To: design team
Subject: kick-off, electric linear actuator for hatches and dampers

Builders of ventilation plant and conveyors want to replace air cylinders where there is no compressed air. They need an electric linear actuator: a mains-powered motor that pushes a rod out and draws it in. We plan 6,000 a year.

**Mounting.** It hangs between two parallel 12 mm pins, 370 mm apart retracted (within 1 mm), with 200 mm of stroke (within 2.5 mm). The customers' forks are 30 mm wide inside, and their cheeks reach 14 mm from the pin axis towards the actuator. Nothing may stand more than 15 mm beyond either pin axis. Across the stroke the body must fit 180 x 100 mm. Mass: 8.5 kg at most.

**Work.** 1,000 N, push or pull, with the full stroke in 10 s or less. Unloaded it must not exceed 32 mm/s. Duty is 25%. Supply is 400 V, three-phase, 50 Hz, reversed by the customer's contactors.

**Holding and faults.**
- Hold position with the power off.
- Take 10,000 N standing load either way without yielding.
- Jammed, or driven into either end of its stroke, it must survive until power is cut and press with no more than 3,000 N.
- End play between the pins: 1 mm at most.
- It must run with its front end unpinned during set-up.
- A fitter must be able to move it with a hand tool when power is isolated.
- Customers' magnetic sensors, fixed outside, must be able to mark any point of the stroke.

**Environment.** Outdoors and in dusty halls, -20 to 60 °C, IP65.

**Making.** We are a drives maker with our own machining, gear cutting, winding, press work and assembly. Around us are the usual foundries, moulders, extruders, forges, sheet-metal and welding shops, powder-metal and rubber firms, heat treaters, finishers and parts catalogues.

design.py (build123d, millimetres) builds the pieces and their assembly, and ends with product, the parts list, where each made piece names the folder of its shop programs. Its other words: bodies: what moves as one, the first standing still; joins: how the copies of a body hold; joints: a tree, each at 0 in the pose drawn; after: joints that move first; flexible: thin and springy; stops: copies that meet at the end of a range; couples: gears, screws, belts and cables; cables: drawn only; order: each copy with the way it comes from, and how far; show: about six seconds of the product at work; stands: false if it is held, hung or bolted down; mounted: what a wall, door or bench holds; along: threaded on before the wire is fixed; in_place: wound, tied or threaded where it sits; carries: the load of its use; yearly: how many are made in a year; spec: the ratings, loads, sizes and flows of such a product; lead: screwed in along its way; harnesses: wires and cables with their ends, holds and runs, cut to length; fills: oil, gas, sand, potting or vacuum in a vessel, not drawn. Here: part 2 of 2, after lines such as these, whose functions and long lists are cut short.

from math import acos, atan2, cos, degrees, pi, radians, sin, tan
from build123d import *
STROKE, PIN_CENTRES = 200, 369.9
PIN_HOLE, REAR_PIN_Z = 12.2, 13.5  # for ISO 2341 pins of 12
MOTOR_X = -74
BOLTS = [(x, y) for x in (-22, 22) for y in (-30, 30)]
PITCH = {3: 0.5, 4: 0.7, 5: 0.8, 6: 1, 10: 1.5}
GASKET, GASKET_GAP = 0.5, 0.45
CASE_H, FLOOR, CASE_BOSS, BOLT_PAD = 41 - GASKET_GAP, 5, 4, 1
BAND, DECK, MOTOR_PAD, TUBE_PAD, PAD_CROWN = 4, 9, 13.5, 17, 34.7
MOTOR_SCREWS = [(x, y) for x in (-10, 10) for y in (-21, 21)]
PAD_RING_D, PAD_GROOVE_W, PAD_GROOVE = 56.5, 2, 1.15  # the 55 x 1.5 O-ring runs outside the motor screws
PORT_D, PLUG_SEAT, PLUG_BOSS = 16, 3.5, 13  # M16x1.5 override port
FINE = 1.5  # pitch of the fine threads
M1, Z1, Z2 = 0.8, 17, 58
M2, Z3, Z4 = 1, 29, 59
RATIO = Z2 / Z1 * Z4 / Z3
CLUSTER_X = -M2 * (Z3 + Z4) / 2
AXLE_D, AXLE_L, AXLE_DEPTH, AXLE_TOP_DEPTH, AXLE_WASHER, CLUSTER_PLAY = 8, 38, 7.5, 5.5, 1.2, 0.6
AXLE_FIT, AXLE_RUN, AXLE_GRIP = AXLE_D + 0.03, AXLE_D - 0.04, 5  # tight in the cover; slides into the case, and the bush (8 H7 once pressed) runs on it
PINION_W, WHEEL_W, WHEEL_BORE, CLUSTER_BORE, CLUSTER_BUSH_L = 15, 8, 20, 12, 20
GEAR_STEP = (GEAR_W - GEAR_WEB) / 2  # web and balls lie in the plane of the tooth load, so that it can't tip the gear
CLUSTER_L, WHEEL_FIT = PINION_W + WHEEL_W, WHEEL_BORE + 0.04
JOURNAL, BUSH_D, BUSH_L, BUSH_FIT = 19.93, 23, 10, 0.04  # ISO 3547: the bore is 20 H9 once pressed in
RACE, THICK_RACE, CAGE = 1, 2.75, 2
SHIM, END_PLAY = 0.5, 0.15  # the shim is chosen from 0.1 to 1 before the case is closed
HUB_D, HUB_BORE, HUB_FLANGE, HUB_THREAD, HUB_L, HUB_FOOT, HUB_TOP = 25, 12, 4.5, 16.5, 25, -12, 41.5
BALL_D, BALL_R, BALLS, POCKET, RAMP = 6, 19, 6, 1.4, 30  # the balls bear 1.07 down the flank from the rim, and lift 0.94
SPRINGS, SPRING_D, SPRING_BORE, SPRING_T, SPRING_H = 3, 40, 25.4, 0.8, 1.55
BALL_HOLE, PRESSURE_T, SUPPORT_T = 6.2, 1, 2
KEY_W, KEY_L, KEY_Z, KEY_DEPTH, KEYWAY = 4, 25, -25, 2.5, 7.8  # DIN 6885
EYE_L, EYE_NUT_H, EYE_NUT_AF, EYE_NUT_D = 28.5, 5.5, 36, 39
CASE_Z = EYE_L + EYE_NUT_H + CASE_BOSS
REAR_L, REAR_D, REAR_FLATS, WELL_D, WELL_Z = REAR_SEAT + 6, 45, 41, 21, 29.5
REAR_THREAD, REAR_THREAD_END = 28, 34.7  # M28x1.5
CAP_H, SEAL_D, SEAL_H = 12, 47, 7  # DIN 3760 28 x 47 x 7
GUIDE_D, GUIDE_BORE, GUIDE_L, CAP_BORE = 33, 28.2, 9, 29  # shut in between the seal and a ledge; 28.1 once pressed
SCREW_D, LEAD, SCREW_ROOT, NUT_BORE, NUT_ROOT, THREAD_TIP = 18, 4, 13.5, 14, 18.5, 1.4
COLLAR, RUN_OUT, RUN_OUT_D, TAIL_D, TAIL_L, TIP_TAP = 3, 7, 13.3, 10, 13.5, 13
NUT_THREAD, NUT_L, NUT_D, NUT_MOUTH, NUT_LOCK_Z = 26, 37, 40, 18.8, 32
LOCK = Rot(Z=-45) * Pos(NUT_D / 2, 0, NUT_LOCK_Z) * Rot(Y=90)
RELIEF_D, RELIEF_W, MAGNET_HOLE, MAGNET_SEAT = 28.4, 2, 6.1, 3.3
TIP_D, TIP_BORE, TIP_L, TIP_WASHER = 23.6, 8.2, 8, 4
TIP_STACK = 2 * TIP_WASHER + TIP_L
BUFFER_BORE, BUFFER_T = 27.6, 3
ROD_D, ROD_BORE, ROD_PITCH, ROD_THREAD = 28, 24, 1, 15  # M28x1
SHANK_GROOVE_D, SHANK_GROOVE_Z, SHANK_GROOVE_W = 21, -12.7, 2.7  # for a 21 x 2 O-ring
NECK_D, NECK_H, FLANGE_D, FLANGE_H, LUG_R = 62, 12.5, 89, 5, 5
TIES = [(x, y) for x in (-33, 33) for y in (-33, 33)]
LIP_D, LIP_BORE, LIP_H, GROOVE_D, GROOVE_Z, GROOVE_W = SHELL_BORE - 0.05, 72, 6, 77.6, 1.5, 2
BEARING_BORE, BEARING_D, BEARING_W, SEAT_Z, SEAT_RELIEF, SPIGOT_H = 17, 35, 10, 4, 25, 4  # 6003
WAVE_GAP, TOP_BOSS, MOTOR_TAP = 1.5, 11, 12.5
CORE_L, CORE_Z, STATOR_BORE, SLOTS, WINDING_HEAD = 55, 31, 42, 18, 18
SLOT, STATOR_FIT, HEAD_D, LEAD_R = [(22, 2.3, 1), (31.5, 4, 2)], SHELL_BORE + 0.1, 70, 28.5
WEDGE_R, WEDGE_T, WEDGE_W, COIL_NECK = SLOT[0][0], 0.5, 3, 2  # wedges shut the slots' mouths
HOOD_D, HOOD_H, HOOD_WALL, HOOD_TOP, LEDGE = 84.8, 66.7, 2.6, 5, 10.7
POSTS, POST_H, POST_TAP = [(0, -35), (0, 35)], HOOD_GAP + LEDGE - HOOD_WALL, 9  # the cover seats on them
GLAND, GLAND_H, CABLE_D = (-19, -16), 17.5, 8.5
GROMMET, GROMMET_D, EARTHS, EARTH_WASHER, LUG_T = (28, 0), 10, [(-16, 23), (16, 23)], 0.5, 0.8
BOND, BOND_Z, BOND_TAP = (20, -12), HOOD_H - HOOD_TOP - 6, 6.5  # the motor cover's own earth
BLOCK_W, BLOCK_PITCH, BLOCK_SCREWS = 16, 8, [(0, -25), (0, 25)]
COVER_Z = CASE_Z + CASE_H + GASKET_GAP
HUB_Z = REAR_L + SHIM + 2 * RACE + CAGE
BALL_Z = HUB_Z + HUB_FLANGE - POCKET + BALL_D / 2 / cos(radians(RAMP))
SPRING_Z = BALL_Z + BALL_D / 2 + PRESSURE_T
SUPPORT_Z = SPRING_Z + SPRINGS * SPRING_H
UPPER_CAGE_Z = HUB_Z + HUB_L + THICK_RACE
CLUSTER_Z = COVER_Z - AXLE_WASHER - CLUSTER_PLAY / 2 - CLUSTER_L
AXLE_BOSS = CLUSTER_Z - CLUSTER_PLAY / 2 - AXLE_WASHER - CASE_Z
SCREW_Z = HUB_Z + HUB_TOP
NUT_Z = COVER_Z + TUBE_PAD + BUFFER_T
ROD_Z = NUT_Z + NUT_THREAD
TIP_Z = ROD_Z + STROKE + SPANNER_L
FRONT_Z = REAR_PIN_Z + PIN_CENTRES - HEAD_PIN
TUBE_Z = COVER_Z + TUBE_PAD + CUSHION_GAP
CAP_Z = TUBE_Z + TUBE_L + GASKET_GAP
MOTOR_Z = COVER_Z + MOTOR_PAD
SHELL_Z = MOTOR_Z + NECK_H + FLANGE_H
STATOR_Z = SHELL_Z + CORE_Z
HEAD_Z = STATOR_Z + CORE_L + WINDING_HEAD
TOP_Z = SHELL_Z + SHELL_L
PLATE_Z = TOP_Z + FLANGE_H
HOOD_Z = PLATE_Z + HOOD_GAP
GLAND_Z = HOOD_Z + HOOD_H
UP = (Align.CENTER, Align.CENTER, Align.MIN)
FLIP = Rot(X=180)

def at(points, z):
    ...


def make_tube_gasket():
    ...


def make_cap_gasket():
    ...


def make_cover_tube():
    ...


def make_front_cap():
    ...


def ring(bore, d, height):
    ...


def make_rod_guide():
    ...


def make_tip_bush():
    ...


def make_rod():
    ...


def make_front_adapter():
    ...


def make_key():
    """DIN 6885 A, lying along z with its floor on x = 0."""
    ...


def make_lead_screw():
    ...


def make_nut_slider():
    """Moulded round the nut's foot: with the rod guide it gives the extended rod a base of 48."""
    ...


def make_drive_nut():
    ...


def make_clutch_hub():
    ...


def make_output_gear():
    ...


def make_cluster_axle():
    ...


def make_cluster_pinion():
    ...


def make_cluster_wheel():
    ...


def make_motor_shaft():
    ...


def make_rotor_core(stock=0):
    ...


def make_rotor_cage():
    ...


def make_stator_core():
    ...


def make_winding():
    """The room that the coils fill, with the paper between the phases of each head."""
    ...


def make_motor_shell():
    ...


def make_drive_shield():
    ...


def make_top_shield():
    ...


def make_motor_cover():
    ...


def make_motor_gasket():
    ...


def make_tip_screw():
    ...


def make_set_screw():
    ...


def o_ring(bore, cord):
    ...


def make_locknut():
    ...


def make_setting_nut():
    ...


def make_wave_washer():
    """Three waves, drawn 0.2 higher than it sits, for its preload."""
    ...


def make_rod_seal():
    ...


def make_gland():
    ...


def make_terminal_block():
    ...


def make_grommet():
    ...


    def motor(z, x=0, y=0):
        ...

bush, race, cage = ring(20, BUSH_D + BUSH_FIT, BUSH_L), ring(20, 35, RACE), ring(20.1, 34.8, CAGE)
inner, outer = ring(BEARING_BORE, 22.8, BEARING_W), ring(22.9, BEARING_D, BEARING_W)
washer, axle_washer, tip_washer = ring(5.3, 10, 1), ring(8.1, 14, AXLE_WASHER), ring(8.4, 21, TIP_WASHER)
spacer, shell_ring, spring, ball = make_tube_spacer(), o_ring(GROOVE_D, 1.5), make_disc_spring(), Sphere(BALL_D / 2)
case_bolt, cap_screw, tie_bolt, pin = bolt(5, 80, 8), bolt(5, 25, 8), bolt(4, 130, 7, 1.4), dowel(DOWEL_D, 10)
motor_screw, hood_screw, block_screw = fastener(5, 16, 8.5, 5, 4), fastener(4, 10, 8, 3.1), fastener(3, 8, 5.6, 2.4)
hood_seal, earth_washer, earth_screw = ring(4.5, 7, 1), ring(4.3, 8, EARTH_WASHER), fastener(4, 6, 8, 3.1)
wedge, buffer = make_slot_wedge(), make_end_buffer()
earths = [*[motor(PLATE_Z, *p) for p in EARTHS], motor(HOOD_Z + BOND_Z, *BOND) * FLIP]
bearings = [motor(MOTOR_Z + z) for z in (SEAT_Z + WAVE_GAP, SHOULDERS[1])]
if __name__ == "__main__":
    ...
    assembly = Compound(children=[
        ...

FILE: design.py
        motor(MOTOR_Z - PAD_GROOVE / 2) * o_ring(PAD_RING_D - 1.5, 1.5),  # Pad ring-1
        *[Pos(Z=z) * bush for z in (REAR_L - BUSH_L, COVER_Z + TUBE_PAD - BUSH_L)],  # Bush
        Pos(Z=REAR_L) * ring(20.1, 35, SHIM),  # Shim-1
        *[Pos(Z=z) * race for z in (REAR_L + SHIM, HUB_Z - RACE, UPPER_CAGE_Z + CAGE)],  # Thrust washer
        Pos(Z=HUB_Z + HUB_L) * ring(20, 35, THICK_RACE),  # Shoulder washer-1
        *[Pos(Z=z) * cage for z in (REAR_L + SHIM + RACE, UPPER_CAGE_Z)],  # Thrust cage
        Pos(Z=HUB_Z) * make_clutch_hub(),  # Clutch hub-1
        Pos(Z=HUB_Z + HUB_FLANGE - GEAR_STEP) * make_output_gear(),  # Output gear-1
        *[Pos(Z=BALL_Z) * p * ball for p in PolarLocations(BALL_R, BALLS)],  # Clutch ball
        Pos(Z=SPRING_Z - PRESSURE_T) * ring(HUB_D + 0.1, 42, PRESSURE_T),  # Pressure washer-1
        *[Pos(Z=SPRING_Z + (k + 0.5) * SPRING_H) * Rot(X=180 * k) * spring for k in range(SPRINGS)],  # Disc spring
        Pos(Z=SUPPORT_Z) * ring(HUB_D + 0.1, 35, SUPPORT_T),  # Support washer-1
        Pos(Z=SUPPORT_Z + SUPPORT_T) * make_setting_nut(),  # Setting nut-1
        Pos(CLUSTER_X, 0, COVER_Z + AXLE_GRIP) * make_cluster_axle(),  # Cluster axle-1
        *[Pos(CLUSTER_X, 0, z) * axle_washer for z in (CASE_Z + AXLE_BOSS, COVER_Z - AXLE_WASHER)],  # Axle washer
        Pos(CLUSTER_X, 0, CLUSTER_Z) * make_cluster_pinion(),  # Cluster pinion-1
        Pos(CLUSTER_X, 0, CLUSTER_Z + PINION_W) * Rot(Z=180 / Z2) * make_cluster_wheel(),  # Cluster wheel-1
        Pos(CLUSTER_X, 0, CLUSTER_Z + (CLUSTER_L - CLUSTER_BUSH_L) / 2) * ring(AXLE_D + 0.04, CLUSTER_BORE + 0.03, CLUSTER_BUSH_L),  # Cluster bush-1
        Pos(Z=SCREW_Z) * make_lead_screw(),  # Lead screw-1
        Pos(HUB_BORE / 2 - KEY_DEPTH, 0, SCREW_Z + KEY_Z) * make_key(),  # Key-1
        Pos(Z=HUB_Z + HUB_FOOT) * FLIP * make_locknut(),  # Locknut-1
        *[Pos(Z=TIP_Z + z) * tip_washer for z in (0, TIP_STACK - TIP_WASHER)],  # Tip washer
        Pos(Z=TIP_Z + TIP_WASHER) * make_tip_bush(),  # Tip bush-1
        Pos(Z=TIP_Z + TIP_STACK) * make_tip_screw(),  # Tip screw-1
        Pos(Z=NUT_Z) * make_drive_nut(),  # Drive nut-1
        Pos(Z=NUT_Z) * make_nut_slider(),  # Nut slider-1
        *[Pos(Z=NUT_Z + z) * buffer for z in (-BUFFER_T, NUT_L)],  # End buffer
        Pos(NUT_D / 2 - MAGNET_SEAT, 0, NUT_Z + NUT_LOCK_Z) * Rot(Y=90) * Cylinder(3, 3, align=UP),  # Magnet-1
        Pos(Z=NUT_Z) * LOCK * make_set_screw(),  # Set screw-1
        Pos(Z=ROD_Z) * make_rod(),  # Rod-1
        Pos(Z=FRONT_Z) * make_front_adapter(),  # Front adapter-1
        Pos(Z=FRONT_Z + SHANK_GROOVE_Z + SHANK_GROOVE_W / 2) * o_ring(SHANK_GROOVE_D, 2),  # Shank ring-1
        Pos(Z=COVER_Z + TUBE_PAD) * make_tube_gasket(),  # Tube gasket-1
        *[Pos(p) * spacer for p in at(BOLTS, COVER_Z + TUBE_PAD)],  # Tube spacer
        Pos(Z=TUBE_Z) * make_cover_tube(),  # Cover tube-1
        Pos(Z=CAP_Z - (GASKET + GASKET_GAP) / 2) * make_cap_gasket(),  # Cap gasket-1
        Pos(Z=CAP_Z) * make_front_cap(),  # Front cap-1
        Pos(Z=CAP_Z + CAP_H - SEAL_H - GUIDE_L) * make_rod_guide(),  # Rod guide-1
        Pos(Z=CAP_Z + CAP_H - SEAL_H) * make_rod_seal(),  # Rod seal-1
        *[Pos(p) * washer for p in at(BOLTS, CAP_Z + CAP_H)],  # Cap washer
        *[Pos(p) * cap_screw for p in at(BOLTS, CAP_Z + CAP_H + 1)],  # Cap screw
        motor(MOTOR_Z) * make_drive_shield(),  # Drive shield-1
        *[motor(MOTOR_Z - FLOOR, *p) * FLIP * motor_screw for p in MOTOR_SCREWS],  # Motor screw
        motor(SHELL_Z) * make_motor_shell(),  # Motor shell-1
        *[motor(z) * shell_ring for z in (SHELL_Z + GROOVE_Z + GROOVE_W / 2, TOP_Z - GROOVE_Z - GROOVE_W / 2)],  # Shell ring
        motor(STATOR_Z) * make_stator_core(),  # Stator core-1
        motor(STATOR_Z) * make_winding(),  # Winding-1
        *[motor(STATOR_Z + CORE_L / 2) * p * Rot(Y=90) * wedge for p in PolarLocations(WEDGE_R, SLOTS)],  # Slot wedge
        motor(HEAD_Z, -LEAD_R) * Box(10, 16, 5, align=UP),  # Thermal protector-1
        motor(MOTOR_Z) * make_motor_shaft(),  # Motor shaft-1
        motor(STATOR_Z) * make_rotor_core(),  # Rotor core-1
        motor(STATOR_Z) * make_rotor_cage(),  # Rotor cage-1
        *[p * inner for p in bearings],  # Bearing inner ring
        *[p * outer for p in bearings],  # Bearing outer ring
        motor(MOTOR_Z + SEAT_Z + WAVE_GAP / 2) * make_wave_washer(),  # Wave washer-1
        motor(TOP_Z) * make_top_shield(),  # Top shield-1
        *[motor(MOTOR_Z + NECK_H, *p) * FLIP * tie_bolt for p in TIES],  # Tie bolt
        motor(TOP_Z, *GROMMET) * make_grommet(),  # Grommet-1
        motor(PLATE_Z) * make_terminal_block(),  # Terminal block-1
        *[motor(PLATE_Z + 3, *p) * block_screw for p in BLOCK_SCREWS],  # Block screw
        *[p * earth_washer for p in earths],  # Earth lock washer
        *[p * Pos(Z=EARTH_WASHER + LUG_T) * earth_screw for p in earths],  # Earth screw
        motor(PLATE_Z) * make_motor_gasket(),  # Motor gasket-1
        motor(HOOD_Z) * make_motor_cover(),  # Motor cover-1
        *[motor(HOOD_Z + LEDGE, *p) * hood_seal for p in POSTS],  # Sealing washer
        *[motor(HOOD_Z + LEDGE + 1, *p) * hood_screw for p in POSTS],  # Cover screw
        motor(GLAND_Z, *GLAND) * make_gland(),  # Gland-1
    ])


def copies(name, count):
    return [f"{name}-{k + 1}" for k in range(count)]


def above(travel, *names):
    return {"put": list(names), "from": [0, 0, 1], "travel": travel}


def below(travel, *names):
    return {"put": list(names), "from": [0, 0, -1], "travel": travel}


def in_motor(x, y, z):
    return [MOTOR_X + x, y, z]


def terminals(side):
    return {"on": "Terminal block-1", "by": "screw", "at": in_motor(side * BLOCK_W / 2, 0, PLATE_Z + 9), "out": [side, 0, 0],
            "row": [0, 1, 0], "pitch": BLOCK_PITCH}


def thread(male, d, pitch, start, end):
    return {"male": male, "d": d, "pitch": pitch, "from": [0, 0, start], "to": [0, 0, end]}


PAINT, STEEL, ANODISED, NITRILE = "#0c0c0d paint", "steel", "aluminium", ("rubber NBR", "black rubber")
MADE = {
    "Gear case": ("zinc", PAINT), "Gear cover": ("zinc", PAINT),  # alloy ZnAl4Cu1
    "Case gasket": ("vulcanised fibre", "grey plastic"), "Cap gasket": ("vulcanised fibre", "black plastic"),
    "Tube gasket": NITRILE, "Motor gasket": NITRILE, "End buffer": ("rubber PU", "black rubber"),
    "Tube spacer": ("free-cutting steel 11SMnPb30", "zinc steel"),
    "Rear adapter": ("steel C45", "zinc steel"), "Adapter nut": ("free-cutting steel 11SMnPb30", "zinc steel"),
    "Clutch hub": ("case-hardening steel 16MnCr5", STEEL), "Cluster pinion": ("case-hardening steel 16MnCr5", STEEL),
    "Cluster axle": ("bearing steel 100Cr6", STEEL), "Nut slider": ("acetal (POM)", "white plastic"),
    "Output gear": ("sintered steel", STEEL), "Cluster wheel": ("sintered steel", STEEL),
    "Lead screw": ("steel C45", STEEL), "Tip bush": ("acetal (POM)", "white plastic"), "Drive nut": ("bronze CuSn12", "bronze"),
    "Front adapter": ("stainless steel 303", "stainless steel"),
    "Rod": ("stainless steel 304", "chrome"),  # cold-drawn and polished, not plated
    "Cover tube": ("aluminium 6063-T6", ANODISED), "Front cap": ("aluminium 6061-T6", ANODISED),
    "Rod guide": ("acetal (POM)", "black plastic"),
    "Drive shield": ("aluminium A380", PAINT), "Top shield": ("aluminium A380", PAINT),
    "Motor cover": ("aluminium A380", PAINT), "Motor shell": ("aluminium 6063-T6", PAINT),
    "Stator core": ("electrical steel M400-50A", STEEL), "Winding": ("copper winding", "copper"),
    "Rotor core": ("electrical steel M400-50A", STEEL), "Motor shaft": ("alloy steel 42CrMo4", STEEL),
    "Slot wedge": ("aramid paper", "white plastic"),
    # a high-slip cage of silicon alloy, for frequent starts: 0.42 Nm at 2480 rpm (24 mm/s); the 0.55 Nm that trip the clutch take 0.5 A
    "Rotor cage": ("aluminium A380", "aluminium"),
}
EXTRA = {
    "Rod": {"set": True, "threads": [thread(True, ROD_D, ROD_PITCH, 0, ROD_THREAD)]},
    "Drive nut": {"threads": [thread(False, ROD_D, ROD_PITCH, NUT_THREAD, NUT_L)]},
    "Rear adapter": {"threads": [thread(True, REAR_THREAD, FINE, EYE_L, REAR_THREAD_END)]},
    "Adapter nut": {"threads": [thread(False, REAR_THREAD, FINE, 0, EYE_NUT_H)]},
}
THREAD_LOCKED = {"Lead screw-1": ["Tip screw-1"], "Clutch hub-1": ["Setting nut-1"], "Drive nut-1": ["Set screw-1", "Rod-1"],
                 "Rear adapter-1": ["Adapter nut-1"], "Drive shield-1": copies("Motor screw", 4), "Top shield-1": copies("Tie bolt", 4),
                 "Gear cover-1": ["Case screw-1"], "Cover tube-1": [*copies("Case bolt", 4), *copies("Cap screw", 4)]}
SCREW_TURNS = 360 * STROKE / LEAD
PHASES = [("L1", "U", "1", "brown"), ("L2", "V", "2", "black"), ("L3", "W", "3", "grey")]
AMPS, MOTOR_WIRE, EARTH_WIRE = 0.7, "0.5 mm2 silicone 600 V", "1 mm2 600 V green-yellow"

product = {
    "name": "Electric linear actuator, 400 V, 1100 N, 200 mm stroke",
    "yearly": 6000,
    "pieces": {
        **{name: {"folder": name.lower().replace(" ", "_"), "material": material, "finish": finish} | EXTRA.get(name, {})
           for name, (material, finish) in MADE.items()},
        "Dowel": {"bought": "ISO2338 4x10"},
        "Case screw": {"bought": "ISO4762 M5x25", "finish": PAINT},
        "Case washer": {"bought": "ISO7089 M5", "finish": PAINT},
        "Case bolt": {"bought": "ISO4017 M5x80", "finish": PAINT},
        "Override plug": {"bought": "screw plug DIN 908 M16x1.5 with bonded NBR seal", "material": "steel", "finish": "zinc steel",
                          "threads": [thread(True, PORT_D, FINE, 0, -12)]},
        "Spigot ring": {"bought": "ORING 30x2", "material": "rubber NBR"},
        "Shell ring": {"bought": "ORING 77x1.5", "material": "rubber NBR"},  # drawn stretched onto its groove
        "Pad ring": {"bought": "ORING 55x1.5", "material": "rubber NBR"},
        "Shank ring": {"bought": "ORING 21x2", "material": "rubber NBR"},
        "Bush": {"bought": "wrapped bronze bush ISO 3547 20x23x10", "material": "phosphor bronze", "finish": "bronze"},
        "Cluster bush": {"bought": "oil-filled sintered bronze bush 8x12x20", "material": "sintered bronze", "finish": "bronze"},
        "Thrust washer": {"bought": "hardened bearing washer AS 2035", "material": "bearing steel 100Cr6", "finish": STEEL},
        "Shoulder washer": {"bought": "hardened bearing washer LS 2035", "material": "bearing steel 100Cr6", "finish": STEEL},
        "Thrust cage": {"bought": "needle thrust bearing AXK 2035", "material": "bearing steel 100Cr6", "finish": STEEL},
        "Clutch ball": {"bought": "BALL 6"},
        "Pressure washer": {"bought": "hardened bearing washer AS 2542", "material": "bearing steel 100Cr6", "finish": STEEL},
        "Disc spring": {"bought": "disc spring 40x25.4x0.8, free height 1.7, 152 N at 1.55, 416 N at 1.03", "material": "spring steel",
                        "finish": "blackened steel", "flexible": True},
        "Setting nut": {"bought": "slotted nut DIN 981 KM5 M25x1.5", "material": "steel", "finish": STEEL,
                        "threads": [thread(False, HUB_D, FINE, 0, 7)]},
        "Support washer": {"bought": "hardened support washer DIN 988 25x35x2", "material": "spring steel", "finish": STEEL},
        "Shim": {"bought": "shim washer 20x35x0.5", "material": "spring steel", "finish": STEEL},
        "Axle washer": {"bought": "hardened support washer DIN 988 8x14x1.2", "material": "spring steel", "finish": STEEL},
        "Key": {"bought": "parallel key DIN 6885 A 4x4x25", "material": "steel C45", "finish": STEEL},
        "Locknut": {"bought": "all-metal locknut ISO 7719 M10", "material": "steel", "finish": "zinc steel",
                    "threads": [thread(False, TAIL_D, PITCH[10], 0, 9)]},
        "Tip washer": {"bought": "heavy washer DIN 7349 8.4x21x4", "material": "steel", "finish": "zinc steel"},
        "Tip screw": {"bought": "shoulder screw ISO 7379 8x16, M6", "material": "alloy steel 42CrMo4", "finish": "blackened steel",
                      "threads": [thread(True, 6, PITCH[6], -TIP_STACK, -TIP_STACK - 11)]},
        "Magnet": {"bought": "MAGNET 6x3"},
        "Set screw": {"bought": "ISO4026 M4x6"},
        "Rod seal": {"bought": "lip seal DIN 3760 28x47x7 NBR", "material": "rubber NBR", "finish": "black rubber"},
        "Cap washer": {"bought": "ISO7089 M5", "finish": "zinc steel"},
        "Cap screw": {"bought": "ISO4017 M5x25", "finish": "zinc steel"},
        "Motor screw": {"bought": "ISO4762 M5x16"},
        "Thermal protector": {"bought": "three-phase star-point thermal cut-out 400 V 2 A, 130 C, self-resetting",
                              "material": "PBT-GF30 V0", "finish": "white plastic", "grams": 4},
        "Bearing inner ring": {"bought": "BEARING 6003"},
        "Bearing outer ring": {"bought": "BEARING 6003"},
        "Wave washer": {"bought": "wave spring washer 28x34.5x0.4, free height 3", "material": "spring steel",
                        "finish": "blackened steel", "flexible": True},
        "Tie bolt": {"bought": "motor through-bolt M4x130, hexagon head, 8.8", "material": "steel", "finish": PAINT,
                     "threads": [thread(True, 4, PITCH[4], -100, -130)]},
        "Grommet": {"bought": "grommet 6x10x5", "material": "silicone", "finish": "black rubber"},
        "Terminal block": {"bought": "screw terminal block, 3 poles, 500 V 10 A", "material": "PA6 V0", "finish": "white plastic", "grams": 14},
        "Block screw": {"bought": "ISO7045 M3x8"},
        "Earth lock washer": {"bought": "serrated lock washer DIN 6798 A 4.3", "material": "spring steel", "finish": "zinc steel"},
        "Earth screw": {"bought": "ISO7045 M4x6"},
        "Sealing washer": {"bought": "bonded sealing washer 4.5x7x1, NBR lip", "material": "steel", "finish": PAINT},
        "Cover screw": {"bought": "ISO7045 M4x10", "finish": PAINT},
        "Gland": {"bought": "cable gland M16x1.5 IP68 with sealing insert and strain relief", "material": "PA6", "finish": "black plastic",
                  "threads": [thread(True, PORT_D, FINE, 0, -8)]},
    },
    "bodies": {
        "frame": ["Gear case-1"],
        "rotor": ["Motor shaft-1", "Rotor core-1", "Rotor cage-1", *copies("Bearing inner ring", 2)],
        "cluster": ["Cluster pinion-1", "Cluster wheel-1", "Cluster bush-1"],
        # the clutch stands engaged; in overload the gear and balls ratchet round the hub
        "screw": ["Lead screw-1", "Clutch hub-1", "Key-1", "Locknut-1", "Output gear-1", *copies("Clutch ball", BALLS),
                  "Pressure washer-1", *copies("Disc spring", SPRINGS), "Support washer-1", "Setting nut-1", "Thrust washer-2",
                  "Shoulder washer-1", *copies("Tip washer", 2), "Tip bush-1", "Tip screw-1"],
        "rod": ["Drive nut-1", "Nut slider-1", "End buffer-2", "Magnet-1", "Set screw-1", "Rod-1", "Front adapter-1", "Shank ring-1"],
    },
    "joins": [
        ["Dowel-1", "Gear case-1", "press"], ["Dowel-2", "Gear case-1", "press"],  # m6 in H7, captive in blind holes
        ["Cluster axle-1", "Gear cover-1", "press"], ["Bush-1", "Rear adapter-1", "press"], ["Bush-2", "Gear cover-1", "press"],
        ["Cluster pinion-1", "Cluster wheel-1", "press"], ["Cluster bush-1", "Cluster pinion-1", "press"],
        ["Rod guide-1", "Front cap-1", "press"], ["Rod seal-1", "Front cap-1", "press"],
        ["Rod-1", "Front adapter-1", "crimp"], ["Magnet-1", "Drive nut-1", "glue"],
        ["Nut slider-1", "Drive nut-1", "overmould"], ["End buffer-1", "Gear cover-1", "glue"], ["End buffer-2", "Rod-1", "press"],
        *[[screw, tapped, "glue"] for tapped, screws in THREAD_LOCKED.items() for screw in screws],  # thread-locking compound
        ["Stator core-1", "Motor shell-1", "press"],  # shrunk in hot, with retaining compound
        ["Winding-1", "Stator core-1", "glue"], ["Thermal protector-1", "Winding-1", "glue"],  # laced and varnished
        *[[name, "Stator core-1", "glue"] for name in copies("Slot wedge", SLOTS)],  # varnished in with the coils
        ["Rotor cage-1", "Rotor core-1", "overmould"], ["Motor shaft-1", "Rotor core-1", "press"],
        *[[name, "Motor shaft-1", "press"] for name in copies("Bearing inner ring", 2)], ["Bearing outer ring-2", "Top shield-1", "press"],
    ],
    "joints": [
        {"name": "motor", "type": "hinge", "on": "frame", "moves": "rotor", "at": [MOTOR_X, 0, STATOR_Z], "axis": [0, 0, -1],
         "range": [0, SCREW_TURNS * RATIO]},
        {"name": "cluster", "type": "hinge", "on": "frame", "moves": "cluster", "at": [CLUSTER_X, 0, CLUSTER_Z], "axis": [0, 0, -1]},
        {"name": "screw", "type": "hinge", "on": "frame", "moves": "screw", "at": [0, 0, HUB_Z], "axis": [0, 0, -1]},
        {"name": "stroke", "type": "slide", "on": "frame", "moves": "rod", "at": [0, 0, NUT_Z], "axis": [0, 0, 1], "range": [0, STROKE]},
    ],
    "couples": [
        {"follows": "cluster", "drive": "motor", "ratio": -Z1 / Z2, "between": ["Cluster wheel-1", "Motor shaft-1"]},
        {"follows": "screw", "drive": "cluster", "ratio": -Z3 / Z4, "between": ["Output gear-1", "Cluster pinion-1"]},
        {"follows": "stroke", "drive": "screw", "ratio": LEAD / 360, "between": ["Drive nut-1", "Lead screw-1"]},
    ],
    # neither stop turns with the screw, so the nut can't lock on them
    "stops": [{"joint": "stroke", "at": 0, "between": ["Drive nut-1", "End buffer-1"]},
              {"joint": "stroke", "at": STROKE, "between": ["End buffer-2", "Front cap-1"]}],
    "order": [
        {"put": ["Gear cover-1"]}, below(20, "Bush-2"), above(10, "Pad ring-1"),
        {"group": "stator", "steps": [
            {"put": ["Stator core-1"]}, {"put": ["Winding-1"], "in_place": "wound"}, above(80, *copies("Slot wedge", SLOTS)),
            above(10, "Thermal protector-1"), below(125, "Motor shell-1")]},
        {"group": "rotor", "steps": [
            {"put": ["Rotor core-1"]}, above(70, "Rotor cage-1"),  # the cage is die-cast in the core
            below(110, "Motor shaft-1"), below(60, "Bearing inner ring-1", "Bearing outer ring-1"),
            above(20, "Bearing inner ring-2", "Bearing outer ring-2")]},
        {"group": "top shield", "steps": [
            {"put": ["Top shield-1"]}, below(20, "Shell ring-2"), above(15, "Grommet-1"), above(20, "Terminal block-1"),
            above(25, *copies("Block screw", 2))]},
        {"group": "motor cover", "steps": [{"put": ["Motor cover-1"]}, below(65, "Earth lock washer-3"), below(70, "Earth screw-3")]},
        {"group": "motor", "steps": [
            {"put": ["Drive shield-1"]}, above(15, "Shell ring-1"), above(25, "Wave washer-1"), above(70, "@rotor"),
            above(135, "@stator"), above(25, "@top shield"), below(140, *copies("Tie bolt", 4)),
            above(20, *copies("Earth lock washer", 2)), above(20, *copies("Earth screw", 2)), above(25, "Motor gasket-1"),
            above(45, "@motor cover"), above(15, "Gland-1"), above(65, *copies("Sealing washer", 2)), above(75, *copies("Cover screw", 2))]},
        above(60, "@motor"), below(50, *copies("Motor screw", 4)),
        {"group": "clutch", "steps": [
            {"put": ["Clutch hub-1"]}, above(45, "Output gear-1"), above(45, *copies("Clutch ball", BALLS)), above(40, "Pressure washer-1"),
            *[above(35, name) for name in [*copies("Disc spring", SPRINGS), "Support washer-1", "Setting nut-1", "Shoulder washer-1",
                                           "Thrust cage-2", "Thrust washer-3"]]]},
        {"group": "cluster", "steps": [{"put": ["Cluster pinion-1"]}, above(15, "Cluster wheel-1"), above(25, "Cluster bush-1")]},
        below(20, "Cluster axle-1"), below(45, "Axle washer-2"), below(45, "@cluster"), below(70, "@clutch"),
        {"group": "nut", "steps": [
            {"put": ["Drive nut-1"]}, below(20, "Nut slider-1"),  # the slider is moulded on the nut
            {"put": ["Magnet-1"], "from": [1, 0, 0], "travel": 25}]},
        {"group": "screw", "steps": [
            {"put": ["Lead screw-1"]}, {"put": ["Key-1"], "from": [1, 0, 0], "travel": 10},
            above(240, "@nut") | {"lead": LEAD, "at": [0, 0, NUT_Z]}]},
        above(15, "Tube gasket-1"), above(15, "End buffer-1"), above(80, "@screw"), below(20, "Locknut-1"),
        *[below(35, name) for name in ("Thrust washer-2", "Thrust cage-1", "Thrust washer-1", "Shim-1", "Axle washer-1")],
        {"group": "case", "steps": [
            {"put": ["Gear case-1"]}, above(10, *copies("Dowel", 2)), above(45, "Spigot ring-1"), above(90, "Rear adapter-1"),
            above(45, "Bush-1"), below(40, "Adapter nut-1"), below(25, "Override plug-1"), above(10, "Case gasket-1")]},
        below(65, "@case"), below(55, "Case screw-1"),
        *[above(35, name) for name in ("Tip washer-1", "Tip bush-1", "Tip washer-2", "Tip screw-1")],
        above(235, "Rod-1"), {"put": ["Set screw-1"], "from": [1, -1, 0], "travel": 25}, above(245, "End buffer-2"),
        above(10, *copies("Tube spacer", 4)), above(305, "Cover tube-1"),
        below(10, *copies("Case washer", 4)), below(90, *copies("Case bolt", 4)),
        {"group": "cap", "steps": [{"put": ["Front cap-1"]}, above(25, "Rod guide-1"), above(15, "Rod seal-1")]},
        above(60, "Cap gasket-1"), above(60, "@cap"), above(10, *copies("Cap washer", 4)), above(40, *copies("Cap screw", 4)),
        # the rod is crimped last, with both eyes on parallel pins
        {"group": "eye", "steps": [{"put": ["Front adapter-1"]}, below(10, "Shank ring-1")]}, above(25, "@eye"),
    ],
    "harnesses": [
        {"name": "Star point", "after": "Thermal protector-1",
         "ends": {"coils": {"on": "Winding-1", "by": "lead", "at": in_motor(0, LEAD_R, HEAD_Z + 1), "out": [-1, 0, 0.3], "row": [0, -1, 0], "pitch": 2.5},
                  "star": {"on": "Thermal protector-1", "by": "lead", "at": in_motor(-LEAD_R, 8, HEAD_Z + 2.5), "out": [0, 1, 0],
                           "row": [1, 0, 0], "pitch": 2.5}},
         "runs": [["coils", 40, "star"]],
         "wires": [[f"{coil}2", f"coils.{pin}", f"star.{pin}", f"{MOTOR_WIRE} {colour}", AMPS] for _, coil, pin, colour in PHASES]},
        {"name": "Motor leads", "after": "@top shield",  # long enough to be drawn through the grommet before the shield goes on
         "ends": {"coils": {"on": "Winding-1", "by": "lead", "at": in_motor(*GROMMET, HEAD_Z), "out": [0, 0, 1], "row": [0, 1, 0], "pitch": 2},
                  "block": terminals(1)},
         "runs": [["coils", 85, in_motor(*GROMMET, PLATE_Z + 3), in_motor(*GROMMET, PLATE_Z + 25), in_motor(17, 0, PLATE_Z + 25), "block"]],
         "wires": [[net, f"coils.{pin}", f"block.{pin}", f"{MOTOR_WIRE} {colour}", AMPS] for net, _, pin, colour in PHASES]},
        # the fuses and the two reversing contactors belong to the installation
        {"name": "Supply", "after": "Earth screw-1",  # threaded through gland and cover first; lugs go on with their screws
         "ends": {"mains": {"by": "open", "at": in_motor(*GLAND, GLAND_Z + 50), "out": [0, 0, -1]},
                  "jacket": {"by": "strip", "at": in_motor(*GLAND, GLAND_Z - 14), "along": [0, 0, -1]},
                  "block": terminals(-1),
                  "earth": {"on": "Earth screw-1", "by": "ring M4", "at": in_motor(*EARTHS[0], PLATE_Z + EARTH_WASHER),
                            "out": [-1, -1, 0], "row": [0, 0, 1]}},
         "holds": {"gland": {"by": "Gland-1", "at": in_motor(*GLAND, GLAND_Z + 5), "along": [0, 0, -1], "after": "Gland-1"}},
         "runs": [["mains", 45, "gland", 19, "jacket"], ["jacket", 58, "block"], ["jacket", 80, "earth"]],
         "cables": [{"kind": "4x1.0 rubber cable 600 V", "d": CABLE_D, "from": "mains", "to": "jacket",
                     "cores": [*[[net, pin, pin, colour, AMPS] for net, _, pin, colour in PHASES], ["PE", "4", "4", "green-yellow", 0]]}],
         "wires": [*[[net, f"jacket.{pin}", f"block.{pin}", f"1 mm2 600 V {colour}", AMPS] for net, _, pin, colour in PHASES],
                   ["PE", "jacket.4", "earth.1", EARTH_WIRE]]},
        {"name": "Cover earth", "after": "Earth screw-2",
         "ends": {"shield": {"on": "Earth screw-2", "by": "ring M4", "at": in_motor(*EARTHS[1], PLATE_Z + EARTH_WASHER),
                             "out": [1, -1, 0], "row": [0, 0, 1]},
                  "cover": {"on": "Earth screw-3", "by": "ring M4", "at": in_motor(*BOND, HOOD_Z + BOND_Z - EARTH_WASHER),
                            "out": [0, 1, 0], "row": [0, 0, -1]}},
         "runs": [["shield", 125, in_motor(24, -16, PLATE_Z + 27), in_motor(14, 14, PLATE_Z + 42), "cover"]],
         "wires": [["PE", "shield.1", "cover.1", EARTH_WIRE]]},
    ],
    "show": [{"move": {"motor": SCREW_TURNS * RATIO}, "seconds": 3.5, "steady": True}, {"move": {"motor": 0}, "seconds": 3, "steady": True}],
    "carries": [{"on": ["Front adapter-1"], "newtons": 1100}],
    # greased for life: gears, clutch and bearings before the case is closed; screw, nut and tube before the tube goes on
    "fills": [{"in": "Gear case-1", "of": "lithium EP grease NLGI 2", "litres": 0.05},
              {"in": "Cover tube-1", "of": "lithium EP grease NLGI 2", "litres": 0.015}],
    "stands": False,
    "mounted": ["Rear adapter-1"],

    "spec": {
        "size": [157, 89, 394], "grams": 7400, "volts": 400, "watts": 200, "ip": 65,
        "mates": [["Front adapter-1", "clevis pin 12"], ["Rear adapter-1", "clevis pin 12"]],
        "work": [{"drive": "motor", "by": "motor", "out": "stroke", "travel": STROKE, "newtons": 1100, "rated": 420}],
        "loads": [{"on": "Front adapter-1", "newtons": 11350, "way": [0, 0, way], "at": [0, 0, REAR_PIN_Z + PIN_CENTRES]} for way in (-1, 1)],
    },
}
